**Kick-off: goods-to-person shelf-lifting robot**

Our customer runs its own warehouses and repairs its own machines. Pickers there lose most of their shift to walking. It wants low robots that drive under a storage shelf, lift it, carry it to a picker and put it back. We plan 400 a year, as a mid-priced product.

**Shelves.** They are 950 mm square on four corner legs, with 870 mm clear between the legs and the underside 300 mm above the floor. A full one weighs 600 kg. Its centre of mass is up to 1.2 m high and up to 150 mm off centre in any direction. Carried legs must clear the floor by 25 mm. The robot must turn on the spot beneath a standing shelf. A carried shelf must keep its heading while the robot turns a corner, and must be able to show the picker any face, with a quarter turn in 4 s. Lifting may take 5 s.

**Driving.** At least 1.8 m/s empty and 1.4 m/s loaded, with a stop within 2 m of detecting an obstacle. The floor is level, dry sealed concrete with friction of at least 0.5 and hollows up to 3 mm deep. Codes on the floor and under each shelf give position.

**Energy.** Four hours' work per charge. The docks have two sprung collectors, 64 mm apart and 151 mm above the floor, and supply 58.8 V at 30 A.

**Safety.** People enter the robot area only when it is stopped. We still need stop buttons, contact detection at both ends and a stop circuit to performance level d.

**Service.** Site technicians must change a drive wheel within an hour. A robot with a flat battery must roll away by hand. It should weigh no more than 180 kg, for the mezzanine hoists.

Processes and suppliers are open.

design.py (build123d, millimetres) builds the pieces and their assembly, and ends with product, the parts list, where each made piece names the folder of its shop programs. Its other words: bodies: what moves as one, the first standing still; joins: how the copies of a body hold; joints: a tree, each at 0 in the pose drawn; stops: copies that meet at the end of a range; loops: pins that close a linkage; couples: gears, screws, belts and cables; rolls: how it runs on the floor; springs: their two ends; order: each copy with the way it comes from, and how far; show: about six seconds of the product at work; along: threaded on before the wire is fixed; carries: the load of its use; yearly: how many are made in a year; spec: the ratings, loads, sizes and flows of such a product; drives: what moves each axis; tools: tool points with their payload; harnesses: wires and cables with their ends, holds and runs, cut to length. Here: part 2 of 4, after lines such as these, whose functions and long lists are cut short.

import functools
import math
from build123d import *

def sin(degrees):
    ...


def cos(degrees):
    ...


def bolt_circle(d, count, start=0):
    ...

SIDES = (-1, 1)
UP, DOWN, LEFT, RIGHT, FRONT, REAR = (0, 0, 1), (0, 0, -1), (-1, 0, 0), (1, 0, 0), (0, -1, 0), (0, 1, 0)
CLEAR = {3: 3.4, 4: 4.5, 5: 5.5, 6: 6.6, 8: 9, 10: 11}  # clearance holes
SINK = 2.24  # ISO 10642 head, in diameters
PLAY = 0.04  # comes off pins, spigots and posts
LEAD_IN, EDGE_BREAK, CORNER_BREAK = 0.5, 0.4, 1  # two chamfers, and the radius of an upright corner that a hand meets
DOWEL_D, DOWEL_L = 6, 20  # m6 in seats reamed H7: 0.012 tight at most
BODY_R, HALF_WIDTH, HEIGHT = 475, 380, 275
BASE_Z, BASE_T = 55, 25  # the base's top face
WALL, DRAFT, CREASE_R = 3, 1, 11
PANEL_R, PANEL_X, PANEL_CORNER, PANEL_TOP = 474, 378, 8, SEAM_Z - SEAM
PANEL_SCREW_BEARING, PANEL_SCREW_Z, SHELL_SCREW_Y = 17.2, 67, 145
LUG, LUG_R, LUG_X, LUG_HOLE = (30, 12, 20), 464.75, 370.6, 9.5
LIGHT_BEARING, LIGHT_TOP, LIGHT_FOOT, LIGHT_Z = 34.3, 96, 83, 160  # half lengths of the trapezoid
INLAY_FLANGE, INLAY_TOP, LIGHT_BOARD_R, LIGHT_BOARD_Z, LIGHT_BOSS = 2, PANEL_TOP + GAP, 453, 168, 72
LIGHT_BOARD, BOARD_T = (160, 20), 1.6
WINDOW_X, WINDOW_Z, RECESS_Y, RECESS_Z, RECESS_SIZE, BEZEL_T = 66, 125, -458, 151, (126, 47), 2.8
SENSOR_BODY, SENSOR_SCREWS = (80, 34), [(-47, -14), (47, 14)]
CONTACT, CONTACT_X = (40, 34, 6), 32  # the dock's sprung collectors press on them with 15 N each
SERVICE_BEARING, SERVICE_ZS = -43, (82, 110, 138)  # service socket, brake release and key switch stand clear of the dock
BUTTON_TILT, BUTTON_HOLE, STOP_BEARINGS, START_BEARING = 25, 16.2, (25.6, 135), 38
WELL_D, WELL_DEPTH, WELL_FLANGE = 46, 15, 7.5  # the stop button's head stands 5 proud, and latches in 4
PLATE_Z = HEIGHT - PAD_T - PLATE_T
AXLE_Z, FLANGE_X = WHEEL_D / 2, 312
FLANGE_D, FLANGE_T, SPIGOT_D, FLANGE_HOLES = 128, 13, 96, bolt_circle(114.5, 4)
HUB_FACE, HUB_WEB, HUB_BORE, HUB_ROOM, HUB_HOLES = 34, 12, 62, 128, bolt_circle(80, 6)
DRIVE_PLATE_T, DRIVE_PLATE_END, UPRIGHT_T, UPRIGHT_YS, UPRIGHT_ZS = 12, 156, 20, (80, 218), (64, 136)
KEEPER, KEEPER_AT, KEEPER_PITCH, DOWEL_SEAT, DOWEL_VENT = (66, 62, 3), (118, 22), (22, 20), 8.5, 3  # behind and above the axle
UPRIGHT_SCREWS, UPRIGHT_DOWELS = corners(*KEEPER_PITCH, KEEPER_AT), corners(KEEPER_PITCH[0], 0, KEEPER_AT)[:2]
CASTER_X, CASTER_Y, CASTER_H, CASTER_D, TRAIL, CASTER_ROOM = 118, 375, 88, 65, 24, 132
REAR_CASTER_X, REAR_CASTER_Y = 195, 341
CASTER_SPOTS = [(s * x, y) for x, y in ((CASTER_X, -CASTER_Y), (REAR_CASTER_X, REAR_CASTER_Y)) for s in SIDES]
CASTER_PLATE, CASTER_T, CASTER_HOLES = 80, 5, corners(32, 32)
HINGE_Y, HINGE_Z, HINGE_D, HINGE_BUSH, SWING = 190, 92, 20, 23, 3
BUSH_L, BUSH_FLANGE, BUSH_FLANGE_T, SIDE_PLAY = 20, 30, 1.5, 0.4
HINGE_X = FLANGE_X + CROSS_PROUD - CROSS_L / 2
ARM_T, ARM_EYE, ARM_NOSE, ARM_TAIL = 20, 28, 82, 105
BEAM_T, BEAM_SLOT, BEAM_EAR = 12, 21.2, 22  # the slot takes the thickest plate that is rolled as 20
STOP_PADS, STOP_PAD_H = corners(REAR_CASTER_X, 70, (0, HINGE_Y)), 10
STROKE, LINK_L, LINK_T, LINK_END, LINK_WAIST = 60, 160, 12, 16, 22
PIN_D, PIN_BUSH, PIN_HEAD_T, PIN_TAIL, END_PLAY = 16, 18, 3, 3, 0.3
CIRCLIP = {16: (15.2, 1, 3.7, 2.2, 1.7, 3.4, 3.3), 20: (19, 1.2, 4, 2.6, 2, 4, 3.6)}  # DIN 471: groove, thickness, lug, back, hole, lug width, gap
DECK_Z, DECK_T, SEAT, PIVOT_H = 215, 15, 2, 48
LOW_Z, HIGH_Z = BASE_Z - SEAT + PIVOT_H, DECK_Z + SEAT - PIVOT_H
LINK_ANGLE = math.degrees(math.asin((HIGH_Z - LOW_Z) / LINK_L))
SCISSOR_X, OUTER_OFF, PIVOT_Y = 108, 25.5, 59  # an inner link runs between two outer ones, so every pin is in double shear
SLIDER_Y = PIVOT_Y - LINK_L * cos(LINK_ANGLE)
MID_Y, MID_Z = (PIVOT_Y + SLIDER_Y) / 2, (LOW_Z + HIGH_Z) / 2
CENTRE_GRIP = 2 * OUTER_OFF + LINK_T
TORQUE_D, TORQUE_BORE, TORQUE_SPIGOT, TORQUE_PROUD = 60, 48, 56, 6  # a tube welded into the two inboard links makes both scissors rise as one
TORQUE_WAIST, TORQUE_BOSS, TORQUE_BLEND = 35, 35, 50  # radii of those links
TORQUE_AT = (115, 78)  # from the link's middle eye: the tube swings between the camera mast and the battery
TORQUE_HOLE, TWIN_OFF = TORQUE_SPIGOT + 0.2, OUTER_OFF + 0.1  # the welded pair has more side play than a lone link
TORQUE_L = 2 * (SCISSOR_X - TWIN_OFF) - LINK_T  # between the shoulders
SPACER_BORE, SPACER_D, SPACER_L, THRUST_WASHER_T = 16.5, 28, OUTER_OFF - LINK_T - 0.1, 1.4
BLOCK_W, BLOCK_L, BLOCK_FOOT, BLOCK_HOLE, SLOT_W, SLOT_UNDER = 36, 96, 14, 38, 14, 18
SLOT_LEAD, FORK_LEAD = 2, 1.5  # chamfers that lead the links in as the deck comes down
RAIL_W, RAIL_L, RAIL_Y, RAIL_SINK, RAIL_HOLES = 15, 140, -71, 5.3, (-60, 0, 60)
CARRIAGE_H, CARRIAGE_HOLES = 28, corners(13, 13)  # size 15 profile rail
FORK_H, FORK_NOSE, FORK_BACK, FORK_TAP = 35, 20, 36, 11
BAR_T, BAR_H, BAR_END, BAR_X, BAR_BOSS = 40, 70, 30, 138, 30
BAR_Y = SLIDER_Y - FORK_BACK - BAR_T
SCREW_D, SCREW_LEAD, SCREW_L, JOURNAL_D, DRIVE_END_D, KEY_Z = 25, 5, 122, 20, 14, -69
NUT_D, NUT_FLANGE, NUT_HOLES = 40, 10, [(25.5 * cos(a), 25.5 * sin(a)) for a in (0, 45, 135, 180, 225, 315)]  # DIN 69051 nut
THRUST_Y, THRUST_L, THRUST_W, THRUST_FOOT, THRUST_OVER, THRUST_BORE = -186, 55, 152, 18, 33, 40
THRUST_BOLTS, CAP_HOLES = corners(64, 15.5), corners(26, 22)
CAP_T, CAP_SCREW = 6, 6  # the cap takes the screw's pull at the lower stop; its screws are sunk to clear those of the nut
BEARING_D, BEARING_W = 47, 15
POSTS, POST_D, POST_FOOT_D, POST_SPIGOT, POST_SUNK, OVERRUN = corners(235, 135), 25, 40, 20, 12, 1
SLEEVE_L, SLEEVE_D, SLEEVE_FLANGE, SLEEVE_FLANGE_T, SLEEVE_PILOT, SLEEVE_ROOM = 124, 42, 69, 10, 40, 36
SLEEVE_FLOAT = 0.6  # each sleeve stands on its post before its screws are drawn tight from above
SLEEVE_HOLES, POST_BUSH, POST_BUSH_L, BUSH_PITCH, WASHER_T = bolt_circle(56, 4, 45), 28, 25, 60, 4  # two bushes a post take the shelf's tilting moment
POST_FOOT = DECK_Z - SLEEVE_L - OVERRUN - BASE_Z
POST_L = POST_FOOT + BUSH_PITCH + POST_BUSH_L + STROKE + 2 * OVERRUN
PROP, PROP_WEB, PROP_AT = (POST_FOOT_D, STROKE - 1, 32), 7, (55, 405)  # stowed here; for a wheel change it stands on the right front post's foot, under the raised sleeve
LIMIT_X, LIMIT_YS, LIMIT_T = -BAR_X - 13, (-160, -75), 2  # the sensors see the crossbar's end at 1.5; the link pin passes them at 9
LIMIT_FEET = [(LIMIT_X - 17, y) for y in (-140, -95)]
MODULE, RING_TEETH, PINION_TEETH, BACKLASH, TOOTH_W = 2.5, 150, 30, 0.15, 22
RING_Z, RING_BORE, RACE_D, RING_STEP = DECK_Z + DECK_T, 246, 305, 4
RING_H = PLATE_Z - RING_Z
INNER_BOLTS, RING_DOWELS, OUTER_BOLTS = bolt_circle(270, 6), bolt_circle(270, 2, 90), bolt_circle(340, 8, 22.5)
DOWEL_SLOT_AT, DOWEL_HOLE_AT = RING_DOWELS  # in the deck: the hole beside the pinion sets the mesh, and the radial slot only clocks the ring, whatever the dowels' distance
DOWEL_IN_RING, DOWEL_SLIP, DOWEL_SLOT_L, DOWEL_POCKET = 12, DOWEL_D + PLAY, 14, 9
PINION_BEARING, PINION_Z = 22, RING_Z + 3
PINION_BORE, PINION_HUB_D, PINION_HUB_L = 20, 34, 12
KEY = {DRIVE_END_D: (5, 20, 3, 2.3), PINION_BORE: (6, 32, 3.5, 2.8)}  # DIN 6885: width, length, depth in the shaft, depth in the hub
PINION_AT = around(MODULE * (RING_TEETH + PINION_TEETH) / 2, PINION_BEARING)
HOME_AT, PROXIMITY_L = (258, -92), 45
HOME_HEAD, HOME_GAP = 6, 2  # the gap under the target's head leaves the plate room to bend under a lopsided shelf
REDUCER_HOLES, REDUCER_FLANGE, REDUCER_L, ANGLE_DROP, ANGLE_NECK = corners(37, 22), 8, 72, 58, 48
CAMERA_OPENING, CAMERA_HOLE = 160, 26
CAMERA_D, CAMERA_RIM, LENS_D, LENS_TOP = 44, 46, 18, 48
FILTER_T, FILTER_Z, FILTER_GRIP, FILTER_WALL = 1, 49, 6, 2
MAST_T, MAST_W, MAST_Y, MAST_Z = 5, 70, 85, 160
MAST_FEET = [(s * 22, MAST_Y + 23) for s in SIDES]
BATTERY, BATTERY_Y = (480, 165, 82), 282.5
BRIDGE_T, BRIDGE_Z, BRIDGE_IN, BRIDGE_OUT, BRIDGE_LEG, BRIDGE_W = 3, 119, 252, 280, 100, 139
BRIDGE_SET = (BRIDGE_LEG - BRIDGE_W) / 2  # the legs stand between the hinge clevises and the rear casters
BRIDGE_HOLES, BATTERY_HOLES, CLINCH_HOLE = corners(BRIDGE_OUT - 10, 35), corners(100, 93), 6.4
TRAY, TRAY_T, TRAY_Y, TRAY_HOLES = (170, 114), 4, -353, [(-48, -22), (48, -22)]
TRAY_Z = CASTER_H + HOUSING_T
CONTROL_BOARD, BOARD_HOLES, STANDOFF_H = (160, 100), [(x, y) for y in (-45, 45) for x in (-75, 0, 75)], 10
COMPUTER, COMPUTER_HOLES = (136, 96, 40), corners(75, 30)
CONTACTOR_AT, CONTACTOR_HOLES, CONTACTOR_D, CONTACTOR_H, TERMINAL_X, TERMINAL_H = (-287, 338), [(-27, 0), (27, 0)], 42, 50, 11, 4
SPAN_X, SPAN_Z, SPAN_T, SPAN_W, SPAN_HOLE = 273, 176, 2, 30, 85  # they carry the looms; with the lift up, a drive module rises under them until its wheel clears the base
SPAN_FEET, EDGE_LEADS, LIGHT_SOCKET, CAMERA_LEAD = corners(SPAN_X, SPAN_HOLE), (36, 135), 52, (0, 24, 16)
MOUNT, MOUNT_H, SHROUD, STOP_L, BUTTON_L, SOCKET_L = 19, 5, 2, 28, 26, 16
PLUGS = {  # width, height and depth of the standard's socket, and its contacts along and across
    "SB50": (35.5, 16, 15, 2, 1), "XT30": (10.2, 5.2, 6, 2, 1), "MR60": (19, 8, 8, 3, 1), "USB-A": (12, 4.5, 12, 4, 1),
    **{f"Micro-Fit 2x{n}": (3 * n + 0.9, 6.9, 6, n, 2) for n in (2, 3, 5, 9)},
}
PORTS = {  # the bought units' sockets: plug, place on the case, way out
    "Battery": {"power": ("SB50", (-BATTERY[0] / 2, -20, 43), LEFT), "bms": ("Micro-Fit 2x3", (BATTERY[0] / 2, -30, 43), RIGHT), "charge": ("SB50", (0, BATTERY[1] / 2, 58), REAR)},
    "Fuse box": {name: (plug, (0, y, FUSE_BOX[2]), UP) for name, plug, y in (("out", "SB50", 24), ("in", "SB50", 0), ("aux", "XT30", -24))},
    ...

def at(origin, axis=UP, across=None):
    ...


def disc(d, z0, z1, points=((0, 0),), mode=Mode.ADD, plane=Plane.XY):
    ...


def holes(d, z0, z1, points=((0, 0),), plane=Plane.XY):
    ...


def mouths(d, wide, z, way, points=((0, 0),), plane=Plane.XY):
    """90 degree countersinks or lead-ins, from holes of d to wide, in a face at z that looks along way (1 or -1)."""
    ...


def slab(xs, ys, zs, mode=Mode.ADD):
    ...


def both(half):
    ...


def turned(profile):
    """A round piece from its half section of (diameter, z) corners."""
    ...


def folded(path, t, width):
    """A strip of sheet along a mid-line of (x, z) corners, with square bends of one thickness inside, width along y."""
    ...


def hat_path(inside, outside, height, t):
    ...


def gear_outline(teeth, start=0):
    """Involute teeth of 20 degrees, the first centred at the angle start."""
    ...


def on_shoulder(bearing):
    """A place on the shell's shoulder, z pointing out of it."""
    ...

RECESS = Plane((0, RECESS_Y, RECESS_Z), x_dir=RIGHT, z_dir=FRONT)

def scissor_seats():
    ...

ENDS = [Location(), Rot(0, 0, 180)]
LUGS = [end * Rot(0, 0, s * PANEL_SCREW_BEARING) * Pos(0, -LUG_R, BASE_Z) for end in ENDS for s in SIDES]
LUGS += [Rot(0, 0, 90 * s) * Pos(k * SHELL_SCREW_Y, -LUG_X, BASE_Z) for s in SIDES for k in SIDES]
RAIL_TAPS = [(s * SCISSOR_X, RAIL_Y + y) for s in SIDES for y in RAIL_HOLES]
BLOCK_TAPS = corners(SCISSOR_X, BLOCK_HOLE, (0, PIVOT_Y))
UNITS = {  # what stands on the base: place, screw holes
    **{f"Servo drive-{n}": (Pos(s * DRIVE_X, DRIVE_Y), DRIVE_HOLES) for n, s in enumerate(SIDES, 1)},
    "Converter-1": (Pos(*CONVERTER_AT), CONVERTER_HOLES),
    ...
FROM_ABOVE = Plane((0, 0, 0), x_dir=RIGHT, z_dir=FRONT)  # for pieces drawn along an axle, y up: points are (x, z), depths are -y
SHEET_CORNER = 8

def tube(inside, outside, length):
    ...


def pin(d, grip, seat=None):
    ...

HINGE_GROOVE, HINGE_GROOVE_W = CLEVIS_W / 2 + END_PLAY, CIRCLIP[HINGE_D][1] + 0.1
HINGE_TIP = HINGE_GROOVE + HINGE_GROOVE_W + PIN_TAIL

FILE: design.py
def make_hinge_pin():  # a circlip at each end
    with BuildPart() as shaft:
        disc(HINGE_D - PLAY, *both(HINGE_TIP))
        chamfer(shaft.edges().filter_by(GeomType.CIRCLE), 2 * LEAD_IN)
        with Locations(*[at((0, 0, s * HINGE_GROOVE), (0, 0, s)) for s in SIDES]):
            add(tube(CIRCLIP[HINGE_D][0], HINGE_BUSH, HINGE_GROOVE_W), mode=Mode.SUBTRACT)
    return shaft.part


# ---------------------------------------------------------------- lift and turntable

def make_link_pin():
    return pin(PIN_D, BLOCK_W)


def make_centre_pin():  # the same pin serves at both ends of the outer links
    return pin(PIN_D, CENTRE_GRIP)


def make_link_spacer():
    return tube(SPACER_BORE, SPACER_D, SPACER_L)


LINK_EYES = [(k * LINK_L / 2, 0) for k in (-1, 0, 1)]


def link_outline(middle):
    """A link that tapers from the radius middle to both ends."""
    lean = math.degrees(math.asin((middle - LINK_END) / (LINK_L / 2)))
    waist, end = (middle * sin(lean), middle * cos(lean)), (LINK_L / 2 + LINK_END * sin(lean), LINK_END * cos(lean))
    with BuildSketch() as outline:
        with BuildLine():
            for s in SIDES:
                ThreePointArc((-waist[0], s * waist[1]), (0, s * middle), (waist[0], s * waist[1]))
                ThreePointArc((s * end[0], end[1]), (s * (LINK_L / 2 + LINK_END), 0), (s * end[0], -end[1]))
                for k in SIDES:
                    Line((s * waist[0], k * waist[1]), (s * end[0], k * end[1]))
        make_face()
    return outline.sketch


def make_scissor_link():  # both sides are faced, as three links lie side by side under one circlip
    with BuildPart() as link:
        extrude(link_outline(LINK_WAIST), amount=LINK_T)
        holes(PIN_BUSH, 0, LINK_T, LINK_EYES)
        mouths(PIN_BUSH, PIN_BUSH + 2 * LEAD_IN, LINK_T, 1, LINK_EYES)
    return link.part


def make_torque_link():  # a deeper scissor link, with an arm for the torque tube behind its lower pivot
    pivot, boss = Vector(LINK_EYES[-1]), Vector(TORQUE_AT)
    way, taper = (boss - pivot).normalized(), math.degrees(math.asin((TORQUE_BOSS - LINK_END) / (boss - pivot).length))
    under, over = (way.rotate(Axis.Z, s * (90 + taper)) for s in SIDES)
    with BuildPart() as link:
        with BuildSketch() as outline:
            with BuildLine():
                Polyline(boss + over * TORQUE_BOSS, pivot + over * LINK_END, pivot + under * LINK_END, boss + under * TORQUE_BOSS)
                ThreePointArc(*(boss + side * TORQUE_BOSS for side in (under, way, over)))
            make_face()
            add(link_outline(TORQUE_WAIST))
            fillet(outline.vertices().sort_by_distance(pivot + (-LINK_END, LINK_END))[0], TORQUE_BLEND)
        extrude(amount=LINK_T)
        holes(TORQUE_HOLE, 0, LINK_T, [TORQUE_AT])
        holes(PIN_BUSH, 0, LINK_T, LINK_EYES)
        for z, side in ((0, -1), (LINK_T, 1)):
            mouths(PIN_BUSH, PIN_BUSH + 2 * LEAD_IN, z, side, LINK_EYES)
    return link.part


TORQUE_TIP = TORQUE_L / 2 + LINK_T + TORQUE_PROUD
TORQUE_END = [(TORQUE_SPIGOT - 2 * LEAD_IN, TORQUE_TIP), (TORQUE_SPIGOT, TORQUE_TIP - LEAD_IN), (TORQUE_SPIGOT, TORQUE_L / 2), (TORQUE_D, TORQUE_L / 2)]


def make_torque_tube():  # its shoulders space the links, and its ends stand proud for the fillet welds
    half = [(TORQUE_BORE, TORQUE_TIP)] + TORQUE_END
    return turned(half + [(d, -z) for d, z in half[::-1]])


def make_pivot_block():
    cheek = LINK_END + 3
    with BuildPart() as block:
        with BuildSketch(Plane.YZ) as outline:
            Rectangle(BLOCK_L, BLOCK_FOOT, align=(Align.CENTER, Align.MIN))
            Rectangle(2 * cheek, PIVOT_H, align=(Align.CENTER, Align.MIN))
            with Locations((0, PIVOT_H)):
                Circle(cheek)
            fillet([v for v in outline.vertices() if abs(v.X) < cheek + 1 and abs(v.Y - BLOCK_FOOT) < 1], 9)
        extrude(amount=BLOCK_W / 2, both=True)
        slab(both(SLOT_W / 2), both(BLOCK_L), (PIVOT_H - SLOT_UNDER, 2 * PIVOT_H), Mode.SUBTRACT)
        with BuildSketch(Plane.XZ):
            with Locations((0, PIVOT_H + cheek)):
                RegularPolygon(SLOT_W / 2 + SLOT_LEAD, 4)
        extrude(amount=cheek, both=True, mode=Mode.SUBTRACT)
        holes(PIN_D, *both(BLOCK_W), [(0, PIVOT_H)], Plane.YZ)
        mouths(PIN_D, PIN_D + 2 * LEAD_IN, BLOCK_W / 2, 1, [(0, PIVOT_H)], Plane.YZ)
        holes(CLEAR[10], 0, BLOCK_FOOT, [(0, s * BLOCK_HOLE) for s in SIDES])
    return block.part


FORK_EYE, FORK_TAP_DEPTH = PIVOT_H - CARRIAGE_H, 15


def make_slider_fork():
    with BuildPart() as fork:
        with BuildSketch() as outline:
            with Locations((0, (FORK_NOSE - FORK_BACK) / 2)):
                Rectangle(BLOCK_W, FORK_NOSE + FORK_BACK)
            chamfer(outline.vertices(), 1)
            with Locations((0, FORK_NOSE)):
                SlotCenterToCenter(2 * (FORK_NOSE + SLOT_W), SLOT_W, rotation=90, mode=Mode.SUBTRACT)
        extrude(amount=FORK_H)
        with BuildSketch(Plane.XZ):
            with Locations(*[(s * BLOCK_W / 2, FORK_H) for s in SIDES]):
                RegularPolygon(FORK_LEAD, 4)
        extrude(amount=FORK_BACK, both=True, mode=Mode.SUBTRACT)
        holes(CLEAR[4], 0, FORK_H, CARRIAGE_HOLES)
        holes(PIN_D, *both(BLOCK_W), [(0, FORK_EYE)], Plane.YZ)
        mouths(PIN_D, PIN_D + 2 * LEAD_IN, BLOCK_W / 2, 1, [(0, FORK_EYE)], Plane.YZ)
        holes(6, FORK_BACK - FORK_TAP_DEPTH, FORK_BACK, [(s * FORK_TAP, FORK_EYE) for s in SIDES], Plane.XZ)
    return fork.part


BAR_HOLES = [(s * SCISSOR_X + k * FORK_TAP, 0) for s in SIDES for k in SIDES]
TAP_DEPTH = 15


def make_crossbar():
    quarter = [(BAR_X, BAR_END / 2), (BAR_BOSS + (BAR_H - BAR_END) / 2, BAR_END / 2), (BAR_BOSS, BAR_H / 2)]
    half = quarter + [(-x, y) for x, y in quarter[::-1]]
    with BuildPart() as bar:
        with BuildSketch() as outline:
            Polygon(half + [(-x, -y) for x, y in half], align=None)
            fillet([v for v in outline.vertices() if abs(v.X) < BAR_X - 1], 12)
        extrude(amount=BAR_T)
        holes(NUT_D, 0, BAR_T)
        mouths(NUT_D, NUT_D + 2 * LEAD_IN, 0, -1)
        holes(6, 0, TAP_DEPTH, NUT_HOLES)
        holes(CLEAR[6], 0, BAR_T, BAR_HOLES)
    return bar.part


def make_bearing_block():
    half = [(THRUST_W / 2, -PIVOT_H), (THRUST_W / 2, THRUST_FOOT - PIVOT_H), (45, THRUST_FOOT - PIVOT_H), (45, THRUST_OVER - 3), (42, THRUST_OVER)]
    with BuildPart() as block:
        with BuildSketch() as outline:
            Polygon(half + [(-x, y) for x, y in half[::-1]], align=None)
            fillet([v for v in outline.vertices() if abs(v.X) < 50 and v.Y < 0], 10.5)
        extrude(amount=-THRUST_L)
        holes(THRUST_BORE, -THRUST_L, 0)
        holes(BEARING_D, -2 * BEARING_W, 0)
        mouths(BEARING_D, BEARING_D + 2 * LEAD_IN, 0, 1)
        mouths(THRUST_BORE, THRUST_BORE + 2 * LEAD_IN, -THRUST_L, -1)
        holes(CAP_SCREW, -TAP_DEPTH, 0, CAP_HOLES)
        holes(5, -THRUST_L, TAP_DEPTH - THRUST_L, REDUCER_HOLES)
        holes(CLEAR[10], 0, PIVOT_H, [(x, z - THRUST_L / 2) for x, z in THRUST_BOLTS], FROM_ABOVE)
    return block.part


def make_bearing_cap():
    with BuildPart() as cap:
        with BuildSketch():
            RectangleRounded(70, 62, 8)
        extrude(amount=CAP_T)
        holes(THRUST_BORE, 0, CAP_T)
        holes(CLEAR[CAP_SCREW], 0, CAP_T, CAP_HOLES)
        mouths(CLEAR[CAP_SCREW], CAP_SCREW * SINK, CAP_T, 1, CAP_HOLES)
    return cap.part


POST_UPPER = [(POST_D - PLAY - 2, POST_L), (POST_D - PLAY, POST_L - 1), (POST_D - PLAY, POST_FOOT), (POST_FOOT_D, POST_FOOT)]
POST_LOWER = [(POST_SPIGOT - PLAY - 2, -POST_SUNK), (POST_SPIGOT - PLAY, 1 - POST_SUNK), (POST_SPIGOT - PLAY, 0), (POST_FOOT_D, 0)]
POST_TAP = 23


def make_guide_post():
    with BuildPart() as post:
        add(turned([(0, POST_L)] + POST_UPPER + POST_LOWER[::-1] + [(0, -POST_SUNK)]))
        holes(8, POST_L - POST_TAP, POST_L)
        holes(10, -POST_SUNK, POST_TAP - POST_SUNK)
    return post.part


SLEEVE_STEP = BUSH_PITCH + POST_BUSH_L - SLEEVE_L
SLEEVE_BODY = [(SLEEVE_D - 2, -SLEEVE_L), (SLEEVE_D, 1 - SLEEVE_L), (SLEEVE_D, -SLEEVE_FLANGE_T), (SLEEVE_FLANGE, -SLEEVE_FLANGE_T), (SLEEVE_FLANGE, 0)]
SLEEVE_NOSE = [(SLEEVE_PILOT - SLEEVE_FLOAT - 1, 4), (SLEEVE_PILOT - SLEEVE_FLOAT, 3.5), (SLEEVE_PILOT - SLEEVE_FLOAT, 0)]
SLEEVE_SEAT = [(POST_BUSH + 2 * LEAD_IN, -SLEEVE_L), (POST_BUSH, LEAD_IN - SLEEVE_L), (POST_BUSH, SLEEVE_STEP)]
SLEEVE_CHAMBER = [(SLEEVE_ROOM, 4), (SLEEVE_ROOM, SLEEVE_STEP)]


def make_guide_sleeve():
    with BuildPart() as sleeve:
        add(turned(SLEEVE_BODY + SLEEVE_NOSE[::-1] + SLEEVE_CHAMBER + SLEEVE_SEAT[::-1]))
        mouths(POST_BUSH, POST_BUSH + 2 * LEAD_IN, SLEEVE_STEP, 1)
        holes(6, -SLEEVE_FLANGE_T, 0, SLEEVE_HOLES)
    return sleeve.part


def make_stop_washer():
    return tube(8.4, SLEEVE_ROOM - 2, WASHER_T)


def make_deck_prop():  # drawn as it is stowed, with the slot for the post upward
    x, y, z = PROP
    with BuildPart() as prop:
        slab(both(x / 2), both(y / 2), (0, z))
        chamfer(prop.edges(), EDGE_BREAK)
        slab(both((POST_D + 1) / 2), both(y), (PROP_WEB, 2 * z), Mode.SUBTRACT)
        holes(CLEAR[5], 0, PROP_WEB)
    return prop.part


TURN_TAPS = [(PINION_AT[0] + y, PINION_AT[1] + x) for x, y in REDUCER_HOLES]
SLEEVE_BOLTS = [(x + u, y + v) for x, y in POSTS for u, v in SLEEVE_HOLES]
DECK_TAPS = [(4, RAIL_TAPS), (5, TURN_TAPS), (8, INNER_BOLTS), (10, BLOCK_TAPS)]


def deck_outline():
    x, y = POSTS[-1]
    with BuildSketch() as outline:
        Rectangle(2 * x + 72, 2 * y + 72)
        with Locations(PINION_AT):
            Rectangle(96, 104)
        fillet(outline.vertices(), 24)
        Circle(CAMERA_OPENING / 2, mode=Mode.SUBTRACT)
        with GridLocations(410, 0, 2, 1):
            RectangleRounded(70, 150, 20, mode=Mode.SUBTRACT)
    return outline.sketch


def dowel_slot():
    with BuildSketch() as slot:
        with Locations(DOWEL_SLOT_AT):
            SlotOverall(DOWEL_SLOT_L, DOWEL_SLIP, rotation=90)
    return slot.sketch


def make_deck():
    with BuildPart() as deck:
        extrude(deck_outline(), amount=DECK_T)
        extrude(scissor_seats(), amount=SEAT, mode=Mode.SUBTRACT)
        holes(SLEEVE_PILOT, 0, DECK_T, POSTS + [PINION_AT])
        mouths(SLEEVE_PILOT, SLEEVE_PILOT + 2 * LEAD_IN, 0, -1, POSTS + [PINION_AT])
        for d, places in DECK_TAPS:
            holes(d, 0, DECK_T, places)
        extrude(Pos(0, 0, DECK_T) * dowel_slot(), amount=DOWEL_POCKET, dir=DOWN, mode=Mode.SUBTRACT)
        chamfer(deck.edges(Select.LAST).group_by(Axis.Z)[-1], LEAD_IN)
        holes(DOWEL_SLIP, DECK_T - DOWEL_POCKET, DECK_T, [DOWEL_HOLE_AT])  # blind like the slot, so no dowel can drop into the lift
        mouths(DOWEL_SLIP, DOWEL_SLIP + 2 * LEAD_IN, DECK_T, 1, [DOWEL_HOLE_AT])
        holes(CLEAR[6], 0, DECK_T, SLEEVE_BOLTS)
        holes(8, 0, DECK_T, [HOME_AT])
    return deck.part


def keyway(bore, z0, z1):
    wide, _, _, deep = KEY[bore]
    slab((0, bore / 2 + deep), both(wide / 2), (z0, z1), Mode.SUBTRACT)


def make_pinion():  # its hub reaches down into the deck's bore
    with BuildPart() as pinion:
        extrude(gear_outline(PINION_TEETH), amount=TOOTH_W, dir=UP)
        disc(PINION_HUB_D, -PINION_HUB_L, 0)
        holes(PINION_BORE, -PINION_HUB_L, TOOTH_W)
        mouths(PINION_BORE, PINION_BORE + 2 * LEAD_IN, -PINION_HUB_L, -1)
        keyway(PINION_BORE, -PINION_HUB_L, TOOTH_W)
    return pinion.part


# ---------------------------------------------------------------- brackets and boards

BRIDGE_PATH = hat_path(BRIDGE_IN, BRIDGE_OUT, BRIDGE_Z - BASE_Z, BRIDGE_T)
BRIDGE_EAR, BRIDGE_TOP = (30, 2 * BATTERY_HOLES[-1][1] + 18), (2 * BRIDGE_IN - 24, BRIDGE_W)
CLINCH_NUTS = [(x, y - BRIDGE_SET) for x, y in BATTERY_HOLES]


def make_battery_bridge():
    with BuildPart() as bridge:
        add(folded(BRIDGE_PATH, BRIDGE_T, BRIDGE_LEG))
        fillet([e for e in bridge.edges().filter_by(Axis.Z) if abs(e.center().X) > BRIDGE_OUT - 1], SHEET_CORNER)
        with BuildSketch(Plane((0, -BRIDGE_SET, BRIDGE_Z - BASE_Z))):
            RectangleRounded(*BRIDGE_TOP, SHEET_CORNER)
            with GridLocations(2 * BATTERY_HOLES[-1][0], 0, 2, 1):
                RectangleRounded(*BRIDGE_EAR, SHEET_CORNER)
        extrude(amount=BRIDGE_T)
        holes(CLEAR[6], 0, BRIDGE_T, BRIDGE_HOLES)
        holes(CLINCH_HOLE, 0, BRIDGE_Z, CLINCH_NUTS)
    return bridge.part


MAST_PATH = [(-36, MAST_Z - BASE_Z + MAST_T / 2), (MAST_Y + MAST_T / 2, MAST_Z - BASE_Z + MAST_T / 2), (MAST_Y + MAST_T / 2, MAST_T / 2), (MAST_Y + 34, MAST_T / 2)]
MAST_TAPS = bolt_circle(2 * CAMERA_HOLE, 4)


def make_camera_mast():  # x runs toward the rear
    with BuildPart() as mast:
        add(folded(MAST_PATH, MAST_T, MAST_W))
        ends = mast.edges().filter_by(Axis.Z).group_by(Axis.X)
        fillet(ends[0] + ends[-1], SHEET_CORNER)
        holes(CLEAR[5], 0, MAST_T, [(y, x) for x, y in MAST_FEET])
        holes(4, 0, MAST_Z, MAST_TAPS)
    return mast.part


LIMIT_PATH = [(-26, LIMIT_T / 2), (-LIMIT_T / 2, LIMIT_T / 2), (-LIMIT_T / 2, LOW_Z - BASE_Z + 14)]
LIMIT_Y, LIMIT_W, LIMIT_SLOT = sum(LIMIT_YS) / 2, 112, (12.4, 8.4)


def make_limit_bracket():
    with BuildPart() as bracket:
        add(folded(LIMIT_PATH, LIMIT_T, LIMIT_W))
        fillet(bracket.edges().filter_by(Axis.Z).group_by(Axis.X)[0] + bracket.edges().filter_by(Axis.X).group_by(Axis.Z)[-1], SHEET_CORNER)
        holes(CLEAR[5], 0, LIMIT_T, [(x - LIMIT_X, y - LIMIT_Y) for x, y in LIMIT_FEET])
        with BuildSketch(Plane.YZ):
            with Locations(*[(y - LIMIT_Y, LOW_Z - BASE_Z) for y in LIMIT_YS]):
                SlotOverall(*LIMIT_SLOT)
        extrude(amount=-LIMIT_T, mode=Mode.SUBTRACT)
    return bracket.part


SPAN_PATH = hat_path(SPAN_HOLE - 15, SPAN_HOLE + 9, SPAN_Z - BASE_Z, SPAN_T)


def make_cable_bridge():
    with BuildPart() as bridge:
        add(folded(SPAN_PATH, SPAN_T, SPAN_W))
        fillet([e for e in bridge.edges().filter_by(Axis.Z) if abs(e.center().X) > SPAN_HOLE], SHEET_CORNER)
        holes(CLEAR[5], 0, SPAN_T, [(s * SPAN_HOLE, 0) for s in SIDES])
    return bridge.part


def tray_outline():
    with BuildSketch() as outline:
        RectangleRounded(*TRAY, 5)
        with Locations(*[(x, y - CASTER_Y - TRAY_Y) for x, y in CASTER_HOLES]):  # room for the caster screws' tips
            SlotOverall(16, 8, rotation=90, mode=Mode.SUBTRACT)
    return outline.sketch

def make_electronics_tray():
    with BuildPart() as tray:
        extrude(tray_outline(), amount=TRAY_T)
        holes(CLEAR[4], 0, TRAY_T, TRAY_HOLES)
        mouths(CLEAR[4], 4 * SINK, TRAY_T, 1, TRAY_HOLES)
        holes(3, 0, TRAY_T, BOARD_HOLES)
        holes(4, 0, TRAY_T, COMPUTER_HOLES)
    return tray.part


def bare_board(size, pattern):
    with BuildPart() as board:
        slab(both(size[0] / 2), both(size[1] / 2), (0, BOARD_T))
        holes(3.2, 0, BOARD_T, pattern)
    return board.part


def make_control_board():
    return bare_board(CONTROL_BOARD, BOARD_HOLES)


def make_light_board():
    return bare_board(LIGHT_BOARD, [(s * LIGHT_BOSS, 0) for s in SIDES])



def servo_section(frame, z0, z1):
    with BuildPart() as case:
        with BuildSketch(Plane.XY.offset(z0)) as outline:
            Rectangle(frame, frame)
            chamfer(outline.vertices(), frame / 8)
        extrude(amount=z1 - z0)
    return case.part


def make_stator(servo):
    frame, stator, _, _ = servo
    with BuildPart() as case:
        add(servo_section(frame, -stator, 0))
        with BuildSketch():
            RectangleRounded(frame, frame, 4)
        extrude(amount=-8)
        holes(frame / 2 + 1, 12 - stator, -12)
        holes(14.1, -stator, 0)
    return case.part


def gland_mouth(servo, side):
    frame, stator, brake, _ = servo
    return side * 10, frame / 2 + 15, -stator - brake / 2


def make_brake(servo):
    frame, stator, brake, _ = servo
    with BuildPart() as case:
        add(servo_section(frame, -stator - brake, -stator))
        holes(frame - 19, 10 - stator - brake, -stator - 10)
        holes(14.1, -stator - brake, -stator)
        for s in SIDES:  # glands of the power and the encoder lead
            with BuildSketch(Plane(gland_mouth(servo, s), z_dir=REAR)):
                RegularPolygon(8.5, 6)
            extrude(amount=-15)
    return case.part


def make_encoder(servo):
    frame, stator, brake, encoder = servo
    with BuildPart() as cap:
        add(servo_section(frame - 4, -stator - brake - encoder, -stator - brake))
        chamfer(cap.edges().group_by(Axis.Z)[0], 2)
        holes(38, 4 - stator - brake - encoder, -stator - brake)
    return cap.part


def make_rotor(servo, nose):
    """Shaft with magnets, brake disc and code disc; its nose is the reducer's first gear."""
    frame, stator, brake, _ = servo
    with BuildPart() as rotor:
        disc(14, -stator - brake - 10, nose)
        disc(frame / 2, 12.2 - stator, -12.2)
        disc(frame - 22, 11 - stator - brake, -stator - 11)
        disc(32, -stator - brake - 8, -stator - brake - 6)
    return rotor.part


def make_wheel_gearbox():
    with BuildPart() as case:
        disc(FLANGE_D, -FLANGE_T, 0)
        disc(SPIGOT_D - PLAY, 0, 13)
        chamfer(case.edges().group_by(Axis.Z)[-1], LEAD_IN)
        holes(70.1, -6, 13)
        holes(14.1, -FLANGE_T, 0)
        holes(6.5, -FLANGE_T, 0, FLANGE_HOLES)
    return case.part


def make_wheel_output():
    with BuildPart() as output:
        add(turned([(14.2, -5.8), (70, -5.8), (70, 13.3), (94, 13.3), (94, HUB_FACE), (HUB_BORE - PLAY, HUB_FACE), (HUB_BORE - PLAY, 48), (58, 50), (0, 50), (0, 26), (14.2, 26)]))
        holes(5, HUB_FACE - 16, HUB_FACE, HUB_HOLES)
    return output.part


def reducer_flange(turn):
    with BuildPart() as flange:
        with BuildSketch(Plane.XY.rotated((0, 0, turn))):
            RectangleRounded(88, 64, 6)
            with Locations(*REDUCER_HOLES):
                Circle(CLEAR[5] / 2, mode=Mode.SUBTRACT)
        extrude(amount=-REDUCER_FLANGE)
        disc(THRUST_BORE - PLAY, 0, 4)
        chamfer(flange.edges().group_by(Axis.Z)[-1], LEAD_IN)
    return flange.part


def make_lift_reducer():
    with BuildPart() as case:
        add(reducer_flange(0))
        disc(60, -REDUCER_L, 0)
        slab(both(30), both(30), (-REDUCER_L, 14 - REDUCER_L))
        holes(30.1, -20, 4)
        holes(46, -40.2, -19.8)
        holes(14.1, -REDUCER_L, 0)
    return case.part


def make_lift_output():  # hollow shaft with a keyway, on the planet carrier
    with BuildPart() as output:
        disc(30, -20, 4)
        disc(45, -40, -20)
        holes(DRIVE_END_D + PLAY, -40, 4)
        keyway(DRIVE_END_D, -28, 4)
    return output.part


def make_turn_reducer():
    neck = Plane.YZ.shift_origin((0, 0, -ANGLE_DROP))
    with BuildPart() as case:
        add(reducer_flange(90))
        disc(58, -ANGLE_DROP, 0)
        slab((-30, ANGLE_NECK), both(30), (-ANGLE_DROP - 30, 30 - ANGLE_DROP))
        chamfer(case.edges().filter_by(Axis.Y).group_by(Axis.Z)[0].sort_by(Axis.X)[0], 12)
        holes(26.1, -20, 4)
        holes(46, -50.2, -19.8)
        holes(14.1, 0, ANGLE_NECK, plane=neck)
    return case.part


PINION_SEAT = PINION_Z - DECK_Z
PINION_KEY_Z = PINION_SEAT + (TOOTH_W - PINION_HUB_L) / 2


def key_place(shaft_d, z):
    return at((shaft_d / 2 - KEY[shaft_d][2], 0, z), RIGHT, UP)


def keyseat(shaft_d, z):
    return key_place(shaft_d, z) * make_key(shaft_d)


def make_turn_output():
    shoulder, top = PINION_SEAT - PINION_HUB_L, PINION_SEAT + TOOTH_W
    groove, thick = CIRCLIP[PINION_BORE][:2]
    with BuildPart() as output:
        disc(45, -50, -20)
        disc(26, -20, shoulder)
        disc(PINION_BORE - 0.02, shoulder, top)
        disc(groove, top, top + thick + 0.1)
        disc(PINION_BORE - 0.02, top + thick + 0.1, top + 3)
        add(keyseat(PINION_BORE, PINION_KEY_Z), mode=Mode.SUBTRACT)
    return output.part


def make_ball_screw():
    with BuildPart() as screw:
        add(turned([(0, SCREW_L), (SCREW_D - 2, SCREW_L), (SCREW_D, SCREW_L - 1), (SCREW_D, 0), (JOURNAL_D, 0), (JOURNAL_D, -40), (DRIVE_END_D, -42), (DRIVE_END_D, -81), (DRIVE_END_D - 2, -82), (0, -82)]))
        add(keyseat(DRIVE_END_D, KEY_Z), mode=Mode.SUBTRACT)
    return screw.part


def make_ball_nut():
    with BuildPart() as nut:
        disc(62, -NUT_FLANGE, 0)
        slab(both(31), both(24), (-NUT_FLANGE, 0), Mode.INTERSECT)
        disc(NUT_D - PLAY, 0, 41)
        chamfer(nut.edges().group_by(Axis.Z)[-1], 0.8)
        holes(SCREW_D, -NUT_FLANGE, 41)
        holes(CLEAR[6], -NUT_FLANGE, 0, NUT_HOLES)
    return nut.part


def make_thrust_inner():
    return turned([(JOURNAL_D, 0), (31, 0), (31, 4), (38, BEARING_W / 2), (31, BEARING_W - 4), (31, BEARING_W), (JOURNAL_D, BEARING_W)])


def make_thrust_outer():
    return turned([(BEARING_D, 0), (35, 0), (35, 5.9), (38.2, BEARING_W / 2), (35, BEARING_W - 5.9), (35, BEARING_W), (BEARING_D, BEARING_W)])


def make_lock_nut():
    with BuildPart() as nut:
        add(turned([(JOURNAL_D, 0), (27, 0), (32, 1.5), (32, 6), (27, 6.5), (26, 9.6), (JOURNAL_D, 9.6)]))
        with PolarLocations(16, 4):
            Box(4, 4, 14, mode=Mode.SUBTRACT)
    return nut.part


def rail_bar(length, play):
    w, n = RAIL_W / 2 + play, 5.5 + play
    half = [(w, -play), (w, 6.8), (n, 8.7), (n, 10.2), (w, 12), (w, 14.3 + play), (w - 0.7, RAIL_W + play)]
    with BuildPart() as bar:
        with BuildSketch(Plane.XZ):
            Polygon(half + [(-x, z) for x, z in half[::-1]], align=None)
        extrude(amount=length / 2, both=True)
    return bar.part


def make_rail():
    with BuildPart() as rail:
        add(rail_bar(RAIL_L, 0))
        holes(CLEAR[4], 0, RAIL_W, [(0, y) for y in RAIL_HOLES])
        holes(7.5, RAIL_W - RAIL_SINK, RAIL_W, [(0, y) for y in RAIL_HOLES])
    return rail.part


def make_carriage():
    with BuildPart() as carriage:
        slab(both(17), both(19.7), (4.3, CARRIAGE_H))
        slab(both(16.5), both(30.7), (4.3, CARRIAGE_H - 1.2))
        add(rail_bar(RAIL_L, 0.05), mode=Mode.SUBTRACT)
        holes(4, CARRIAGE_H - 6, CARRIAGE_H, CARRIAGE_HOLES)
    return carriage.part


def make_slewing_inner():
    top, race = RING_H - RING_STEP, RING_H / 2
    with BuildPart() as ring:
        add(turned([(RING_BORE, 0), (RACE_D - 2, 0), (RACE_D - 2, race - 6), (RACE_D + 10, race), (RACE_D - 2, race + 6), (RACE_D - 2, top), (RING_BORE, top)]))
        holes(CLEAR[8], 0, top, INNER_BOLTS)
        holes(14, top - 9, top, INNER_BOLTS)
        holes(DOWEL_D, 0, DOWEL_IN_RING, RING_DOWELS)
        disc(7, RING_BORE / 2 - 10, RING_BORE / 2 + 1, [(0, race + 3)], plane=Plane.XZ)  # grease nipple
    return ring.part


def make_slewing_outer():
    race = RING_H / 2
    with BuildPart() as ring:
        extrude(Pos(0, 0, RING_STEP) * gear_outline(RING_TEETH, PINION_BEARING - 90 + 180 / RING_TEETH), amount=TOOTH_W - 2, dir=UP)
        disc(362, RING_STEP + 1, RING_H)
        add(turned([(0, 0), (RACE_D + 2, 0), (RACE_D + 2, race - 4.1), (RACE_D + 10.2, race), (RACE_D + 2, race + 4.1), (RACE_D + 2, RING_H), (0, RING_H)]), mode=Mode.SUBTRACT)
        holes(8, RING_H - 18, RING_H, OUTER_BOLTS)
    return ring.part


def make_caster_plate():
    with BuildPart() as plate:
        with BuildSketch(Plane.XY.offset(CASTER_H)):
            RectangleRounded(CASTER_PLATE, CASTER_PLATE, 8)
        extrude(amount=-CASTER_T)
        disc(62, CASTER_H - 12, CASTER_H)
        holes(40.2, CASTER_H - 12, CASTER_H - 4)
        holes(50.2, CASTER_H - 9, CASTER_H - 4)
        holes(CLEAR[6], 0, CASTER_H, CASTER_HOLES)
    return plate.part


def make_caster_fork():
    with BuildPart() as fork:
        add(turned([(0, 69), (52, 69), (56, 72), (56, 75.8), (40, 75.8), (40, 79.1), (50, 79.1), (50, 83.9), (0, 83.9)]))
        with BuildSketch(Plane.YZ):
            Polygon((24, 70), (-24, 70), (-TRAIL - 13, CASTER_D / 2), (10 - TRAIL, CASTER_D / 2 - 9), align=None)
            with Locations((-TRAIL, CASTER_D / 2)):
                Circle(14)
        extrude(amount=4.8, both=True)
        holes(12.1, *both(5), [(-TRAIL, CASTER_D / 2)], Plane.YZ)
    return fork.part


def make_caster_wheels():
    half = [(12, 5), (CASTER_D - 4, 5), (CASTER_D, 7), (CASTER_D, 23), (CASTER_D - 4, 25), (48, 25), (46, 22), (20, 22), (20, 25), (0, 25)]
    return turned(half + [(d, -z) for d, z in half[::-1]])


def sockets(name):
    for plug, point, out in PORTS[name].values():
        wide, high, deep, columns, rows = PLUGS[plug]
        with Locations(at(point, out) * Pos(0, 0, SHROUD)):
            Box(wide + 3, high + 3, SHROUD, align=(Align.CENTER, Align.CENTER, Align.MAX))
            Box(wide + 0.3, high + 0.3, 2 * deep, mode=Mode.SUBTRACT)
            with Locations((0, 0, -deep / 2 - 1)), GridLocations(wide / columns, high / rows, columns, rows):
                Cylinder(min(wide / columns, high / rows) / 3, deep)


def make_battery():
    x, y, z = BATTERY
    with BuildPart() as pack:
        slab(both(x / 2), both(y / 2), (0, z))
        fillet(pack.edges().filter_by(Axis.Z), 8)
        chamfer(pack.edges().group_by(Axis.Z)[-1], 2)
        with BuildSketch():
            with GridLocations(2 * BATTERY_HOLES[-1][0], 0, 2, 1):
                RectangleRounded(*BRIDGE_EAR, SHEET_CORNER)
        extrude(amount=3)
        holes(CLEAR[5], 0, 3, BATTERY_HOLES)
        sockets("Battery")
    return pack.part


UNIT_FOOT = 3


def flanged_case(name, size, pattern, fins=()):
    x, y, z = size
    with BuildPart() as case:
        slab(both(x / 2), both(y / 2), (0, z))
        chamfer(case.edges().group_by(Axis.Z)[-1], 1.5)
        slab(both(max(x / 2, pattern[-1][0] + 5)), both(max(y / 2, pattern[-1][1] + 5)), (0, UNIT_FOOT))
        holes(CLEAR[4], 0, UNIT_FOOT, pattern)
        for groove in fins:
            slab(both(x), (groove, groove + 4), (z - 6, z), Mode.SUBTRACT)
        sockets(name)
    return case.part


def make_contactor():
    with BuildPart() as contactor:
        with BuildSketch():
            SlotOverall(66, 20)
        extrude(amount=UNIT_FOOT)
        disc(CONTACTOR_D, 0, CONTACTOR_H)
        fillet(contactor.edges().group_by(Axis.Z)[-1], 2)
        for d, z0, z1 in ((12, -TERMINAL_H, 0), (5, 0, 1), (8.5, 1, 4.5)):  # screw terminals
            disc(d, CONTACTOR_H + TERMINAL_H + z0, CONTACTOR_H + TERMINAL_H + z1, [(s * TERMINAL_X, 0) for s in SIDES])
        holes(CLEAR[4], 0, UNIT_FOOT, CONTACTOR_HOLES)
    return contactor.part


def make_camera():
    with BuildPart() as camera:
        with BuildSketch():
            SlotCenterToCenter(2 * CAMERA_HOLE, 12)
        extrude(amount=UNIT_FOOT)
        slab(both(19), both(19), (0, 32))
        add(turned([(0, 32), (CAMERA_D, 32), (CAMERA_D, CAMERA_RIM), (28, CAMERA_RIM), (24, 40), (LENS_D, 40), (LENS_D, LENS_TOP), (14, LENS_TOP), (12, CAMERA_RIM), (0, CAMERA_RIM)]))
        disc(4, CAMERA_RIM, CAMERA_RIM + 1.5, bolt_circle(36, 12))  # ring light
        disc(7, -CAMERA_LEAD[1], 0, [CAMERA_LEAD[::2]], plane=Plane.XZ)
        holes(CLEAR[4], 0, UNIT_FOOT, bolt_circle(2 * CAMERA_HOLE, 2))
    return camera.part


# The shelf camera looks through a pane that rises with the plate. The polarisers over its ring light and over its lens are crossed,
# so the light that the pane or a glossy label mirrors is shut out, and only what the code scatters comes in.

def make_filter_cap():
    top, outside = FILTER_Z + FILTER_T, CAMERA_D + 2 * FILTER_WALL
    return turned([(CAMERA_D + 2 * LEAD_IN, CAMERA_RIM - FILTER_GRIP), (outside, CAMERA_RIM - FILTER_GRIP), (outside, top), (CAMERA_D, top), (CAMERA_D, FILTER_Z),
                   (CAMERA_D - FILTER_WALL, FILTER_Z), (CAMERA_D - FILTER_WALL, CAMERA_RIM), (CAMERA_D, CAMERA_RIM), (CAMERA_D, CAMERA_RIM - FILTER_GRIP + LEAD_IN)])


def make_light_polariser():
    return tube(LENS_D, CAMERA_D, FILTER_T)


def make_lens_polariser():
    with BuildPart() as analyser:
        disc(LENS_D, LENS_TOP - FILTER_Z, FILTER_T)
    return analyser.part


def make_obstacle_sensor():
    with BuildPart() as sensor:
        with BuildSketch():
            RectangleRounded(110, 44, 3)
        extrude(amount=6)
        with BuildSketch():
            RectangleRounded(76, 30, 4)
        extrude(amount=9)
        slab(both(SENSOR_BODY[0] / 2), both(SENSOR_BODY[1] / 2), (-20, 0))
        holes(11, 7, 9, [(x, y) for x in (-26, -9, 9, 26) for y in (-7, 7)])  # emitter and receiver lenses
        holes(3.2, 0, 6, SENSOR_SCREWS)
    return sensor.part


def make_stop_body():
    with BuildPart() as body:
        add(turned([(0, -STOP_L), (15, -STOP_L), (15, -14), (16, -14), (16, 0), (24, 0), (24, 6), (10.2, 6), (10.2, 2), (12.2, 2), (12.2, -4), (0, -4)]))
        slab(both(0.75), (7, 9.4), (-2, 0))  # the nose that keeps it from turning
    return body.part


def make_stop_head():
    with BuildPart() as head:
        add(turned([(0, 0), (12, 0), (12, 2), (10, 2), (10, 10), (40, 10), (40, 20), (22, 20), (20, 19), (0, 19)]))
        fillet(head.edges().filter_by(GeomType.CIRCLE).group_by(Axis.Z)[-1].sort_by(SortBy.RADIUS)[-1], 4)
        slab(both(1), both(4), (12, 20), Mode.SUBTRACT)  # a key releases it, so the sunk head needs no grip
    return head.part


def make_push_button():
    return turned([(0, -BUTTON_L), (14, -BUTTON_L), (14, -16), (16, -16), (16, 0), (19, 0), (18, 1.5), (13, 1.5), (13, 0.8), (12, 0.8), (12, 1.8), (0, 1.8)])


def make_key_switch():
    with BuildPart() as switch:
        add(turned([(0, -BUTTON_L), (14, -BUTTON_L), (14, -16), (16, -16), (16, 0), (20, 0), (19, 4), (0, 4)]))
        slab(both(1), both(4), (-4, 4), Mode.SUBTRACT)
    return switch.part


def make_service_socket():
    return turned([(0, -SOCKET_L), (16, -SOCKET_L), (16, 0), (20, 0), (20, 3), (11, 3), (11, -5), (8, -5), (8, 2), (0, 2)])


def make_antenna():
    return turned([(0, 0), (10, 0), (10, 16), (8, 58), (6, 60), (0, 60)])


def make_proximity_sensor():
    return turned([(0, -PROXIMITY_L), (8, -PROXIMITY_L), (8, -0.5), (7, 0), (0, 0)])


def make_tie_mount():
    with BuildPart() as mount:
        slab(both(MOUNT / 2), both(MOUNT / 2), (0, 1.5))
        slab(both(3), both(5), (1.5, MOUNT_H))
        slab(both(3), both(2.5), (1.5, 3.5), Mode.SUBTRACT)
    return mount.part


# ---------------------------------------------------------------- standard parts

def screw(d, length, head, key, socket):
    with BuildPart() as piece:
        add(turned([(0, -length), (0.8 * d, -length), (d, 0.1 * d - length)] + head + [(0, head[-1][1])]))
        with BuildSketch(Plane.XY.offset(head[-1][1])):
            RegularPolygon(key / 2, 6, major_radius=False)
        extrude(amount=-socket, mode=Mode.SUBTRACT)
    return piece.part


def cap_screw(d, length):  # ISO 4762
    head, key = {3: (5.5, 2.5), 4: (7, 3), 5: (8.5, 4), 6: (10, 5), 8: (13, 6), 10: (16, 8)}[d]
    return screw(d, length, [(d, 0), (head, 0), (head, 0.9 * d), (0.9 * head, d)], key, 0.55 * d)


def button_screw(d, length):  # ISO 7380
    head, key = {4: (7.6, 2.5), 5: (9.5, 3), 6: (10.5, 4), 8: (14, 5)}[d]
    return screw(d, length, [(d, 0), (head, 0), (head, 0.1 * d), (0.85 * head, 0.33 * d), (0.5 * head, 0.55 * d)], key, 0.35 * d)


def flanged_screw(length):  # ISO 7380-2, M5
    return screw(5, length, [(5, 0), (11.8, 0), (11.8, 1), (8.5, 1), (7.2, 2), (4.75, 2.75)], 3, 1.75)


def sunk_screw(d, length):  # ISO 10642
    return screw(d, length, [(d, (1 - SINK) * d / 2), (SINK * d, 0)], {4: 2.5, 6: 4, 8: 5, 10: 6}[d], 0.4 * d)


def tapping_screw(length):
    with BuildPart() as piece:
        add(turned([(0, -length), (0.6, -length), (2.9, 2.3 - length), (2.9, 0), (5.5, 0), (5.5, 1.4), (3.6, 2.4), (0, 2.4)]))
        slab(both(1.4), both(0.35), (1, 2.4), Mode.SUBTRACT)
        slab(both(0.35), both(1.4), (1, 2.4), Mode.SUBTRACT)
    return piece.part


def hex_nut(d, flats, height):
    with BuildPart() as nut:
        with BuildSketch():
            RegularPolygon(flats / 2, 6, major_radius=False)
            Circle(d / 2, mode=Mode.SUBTRACT)
        extrude(amount=height)
    return nut.part


def make_clinch_nut():
    return turned([(5, -2), (8.7, -2), (8.7, 0), (CLINCH_HOLE, 0), (CLINCH_HOLE, 2.2), (5, 2.2)])


def make_standoff():
    with BuildPart() as standoff:
        add(hex_nut(3, 5.5, STANDOFF_H))
        disc(3, -3.5, 3)
    return standoff.part


def circlip(d):  # DIN 471
    groove, thick, lug, back, hole, wide, gap = CIRCLIP[d]
    inner, across = groove / 2, (gap + wide) / 2
    with BuildPart() as clip:
        with BuildSketch() as flat:
            with Locations((0, 0.2 * back)):
                Circle(inner + 0.8 * back)
            with Locations(*[(s * across, -0.6 * inner) for s in SIDES]):
                Rectangle(wide, inner + lug, align=(Align.CENTER, Align.MAX))
            Circle(inner + lug, mode=Mode.INTERSECT)
            Circle(inner, mode=Mode.SUBTRACT)
            Rectangle(gap, inner + 2 * lug, align=(Align.CENTER, Align.MAX), mode=Mode.SUBTRACT)
            fillet(flat.vertices(), 0.15 * back)
            with Locations(*[(s * across, -math.sqrt((inner + lug - hole) ** 2 - across**2)) for s in SIDES]):
                Circle(hole / 2, mode=Mode.SUBTRACT)
        extrude(amount=thick)
    return clip.part


def make_key(shaft_d):  # DIN 6885 A
    wide, long = KEY[shaft_d][:2]
    with BuildPart() as key:
        with BuildSketch():
            SlotOverall(long, wide)
        extrude(amount=wide)
    return key.part


def make_dowel():
    return turned([(0, 0), (4.8, 0), (DOWEL_D, 0.6), (DOWEL_D, DOWEL_L - 0.6), (4.8, DOWEL_L), (0, DOWEL_L)])


def make_pull_dowel():  # ISO 8735: it is drawn out by its thread when a wheel is changed
    with BuildPart() as dowel:
        add(make_dowel())
        holes(4, 0, 8)
    return dowel.part


def make_hinge_bush():
    return turned([(HINGE_D, -BUSH_FLANGE_T), (BUSH_FLANGE, -BUSH_FLANGE_T), (BUSH_FLANGE, 0), (HINGE_BUSH, 0), (HINGE_BUSH, BUSH_L - 0.6), (HINGE_BUSH - 0.6, BUSH_L), (HINGE_D, BUSH_L)])


def make_stop_pad():
    return turned([(0, 0), (20, 0), (16.8, -STOP_PAD_H), (0, -STOP_PAD_H)])


# ---------------------------------------------------------------- places

FLIP = Rot(0, 180, 0)


def spots(points, z, axis=UP):
    return [at((x, y, z), axis) for x, y in points]


def each(frames, places):
    return [frame * place for frame in frames for place in places]


def along(frames, z):
    return each(frames, [Pos(0, 0, z)])


def astride(pins, width):
    """On long pins, the two faces of what lies between the outer links."""
    return each(along(pins, -CENTRE_GRIP / 2), [at((0, 0, s * width / 2), (0, 0, s)) for s in SIDES])


WHEELS = [at((s * FLANGE_X, 0, AXLE_Z), (s, 0, 0), (0, s, 0)) for s in SIDES]
WHEEL_MOTORS = along(WHEELS, -FLANGE_T)
UPRIGHTS = [at((s * (FLANGE_X - UPRIGHT_T / 2) - UPRIGHT_T / 2, 0, AXLE_Z), RIGHT) for s in SIDES]
DRIVE_PLATES = [at((s * (FLANGE_X + DRIVE_PLATE_T / 2) - DRIVE_PLATE_T / 2, 0, AXLE_Z), RIGHT) for s in SIDES]
PLATE_SCREWS, PLATE_DOWELS = ([at((s * (FLANGE_X + DRIVE_PLATE_T), y, AXLE_Z + z), (s, 0, 0)) for s in SIDES for y, z in pattern] for pattern in (UPRIGHT_SCREWS, UPRIGHT_DOWELS))
KEEPERS = [at((s * (FLANGE_X + DRIVE_PLATE_T), KEEPER_AT[0], AXLE_Z + KEEPER_AT[1]), (s, 0, 0)) for s in SIDES]
CASTERS = spots(CASTER_SPOTS, 0)
HOUSINGS = along(CASTERS[:2], BASE_Z)
TRAYS = spots([(s * CASTER_X, TRAY_Y) for s in SIDES], TRAY_Z)
HINGES = [at((s * HINGE_X, HINGE_Y, HINGE_Z), (s, 0, 0)) for s in SIDES]
ARMS = [at((s * REAR_CASTER_X - ARM_T / 2, HINGE_Y, HINGE_Z), RIGHT) for s in SIDES]
BEAMS = [CASTERS[2] * Pos(0, 0, CASTER_H), CASTERS[3] * Pos(0, 0, CASTER_H + BEAM_T) * FLIP]
LINKS = [at((s * (SCISSOR_X + off) - LINK_T / 2, MID_Y, MID_Z), RIGHT) * Rot(0, 0, k * LINK_ANGLE) for off, k in ((0, 1), (OUTER_OFF, -1), (-TWIN_OFF, -1)) for s in SIDES]
RAILS = [Pos(s * SCISSOR_X, RAIL_Y, BASE_Z - SEAT) for s in SIDES] + [Pos(s * SCISSOR_X, RAIL_Y, DECK_Z + SEAT) * FLIP for s in SIDES]
CARRIAGES = each(RAILS, [Pos(0, SLIDER_Y - RAIL_Y)])
PIVOTS = [Pos(s * SCISSOR_X, PIVOT_Y, BASE_Z - SEAT) * Rot(0, 0, 90 - 90 * s) for s in SIDES] + [Pos(s * SCISSOR_X, PIVOT_Y, DECK_Z + SEAT) * Rot(0, 180, 90 + 90 * s) for s in SIDES]
LINK_PINS = [at((s * (SCISSOR_X + way * BLOCK_W / 2), y, z), (s * way, 0, 0)) for y, z, way in ((SLIDER_Y, LOW_Z, -1), (PIVOT_Y, HIGH_Z, 1)) for s in SIDES]
OUTER_PINS, CENTRE_PINS = ([at((s * (SCISSOR_X + CENTRE_GRIP / 2), y, z), (s, 0, 0)) for y, z in eyes for s in SIDES] for eyes in ([(PIVOT_Y, LOW_Z), (SLIDER_Y, HIGH_Z)], [(MID_Y, MID_Z)]))
THRUST, BAR = at((0, THRUST_Y, LOW_Z), REAR, LEFT), at((0, BAR_Y, LOW_Z), REAR, LEFT)
LIFT_DRIVE = THRUST * Pos(0, 0, -THRUST_L)
LIFT_MOTOR = LIFT_DRIVE * Pos(0, 0, -REDUCER_L)
TURN_DRIVE = Pos(*PINION_AT, DECK_Z)
TURN_SHAFT = TURN_DRIVE * Rot(0, 0, 90 + PINION_BEARING)
TURN_MOTOR = TURN_DRIVE * at((ANGLE_NECK, 0, -ANGLE_DROP), LEFT, DOWN)
KEYS = [THRUST * key_place(DRIVE_END_D, KEY_Z), TURN_SHAFT * key_place(PINION_BORE, PINION_KEY_Z)]
CAMERAS = [at((0, 0, MAST_Z), DOWN), at((0, 0, MAST_Z + MAST_T), UP, REAR)]
LIMITS = [at((-BAR_X - 1.5, y, LOW_Z), RIGHT) for y in LIMIT_YS]
HOME = at((*HOME_AT, PLATE_Z - HOME_HEAD - HOME_GAP))
LIGHTS = each(ENDS, [Rot(0, 0, s * LIGHT_BEARING) for s in SIDES])
LIGHT_BOARDS = each(LIGHTS, [at((0, BOARD_T - LIGHT_BOARD_R, LIGHT_BOARD_Z), FRONT)])
SENSOR, DOCK = each(ENDS, [RECESS.location])
CONTACTS = [DOCK * Pos(s * CONTACT_X, 0) for s in SIDES]
SERVICE, RELEASE, MAIN_SWITCH = (ENDS[1] * Rot(0, 0, SERVICE_BEARING) * at((0, -PANEL_R, z), FRONT) for z in SERVICE_ZS)
WELLS = [on_shoulder(bearing) for bearing in STOP_BEARINGS]
STOPS, START = along(WELLS, -WELL_DEPTH), on_shoulder(START_BEARING)
SHELL_SCREWS = each(LUGS[4:], [Pos(0, LUG_X - HALF_WIDTH) * Rot(-DRAFT, 0, 0) * Pos(0, -0.1, PANEL_SCREW_Z - BASE_Z) * Rot(90 + DRAFT, 0, 0)])
CONTROL = TRAYS[1] * Pos(0, 0, TRAY_T + STANDOFF_H)
NAVIGATOR = TRAYS[0] * Pos(0, 0, TRAY_T)
UNIT_PLACES = {
    "Battery-1": Pos(0, BATTERY_Y, BRIDGE_Z + BRIDGE_T), "Computer-1": NAVIGATOR,
    **{name: Pos(0, 0, BASE_Z) * place for name, (place, _) in UNITS.items()},
}
CONTACT_NUT = -BEZEL_T - 5.2  # the face that the lead's ring lies on
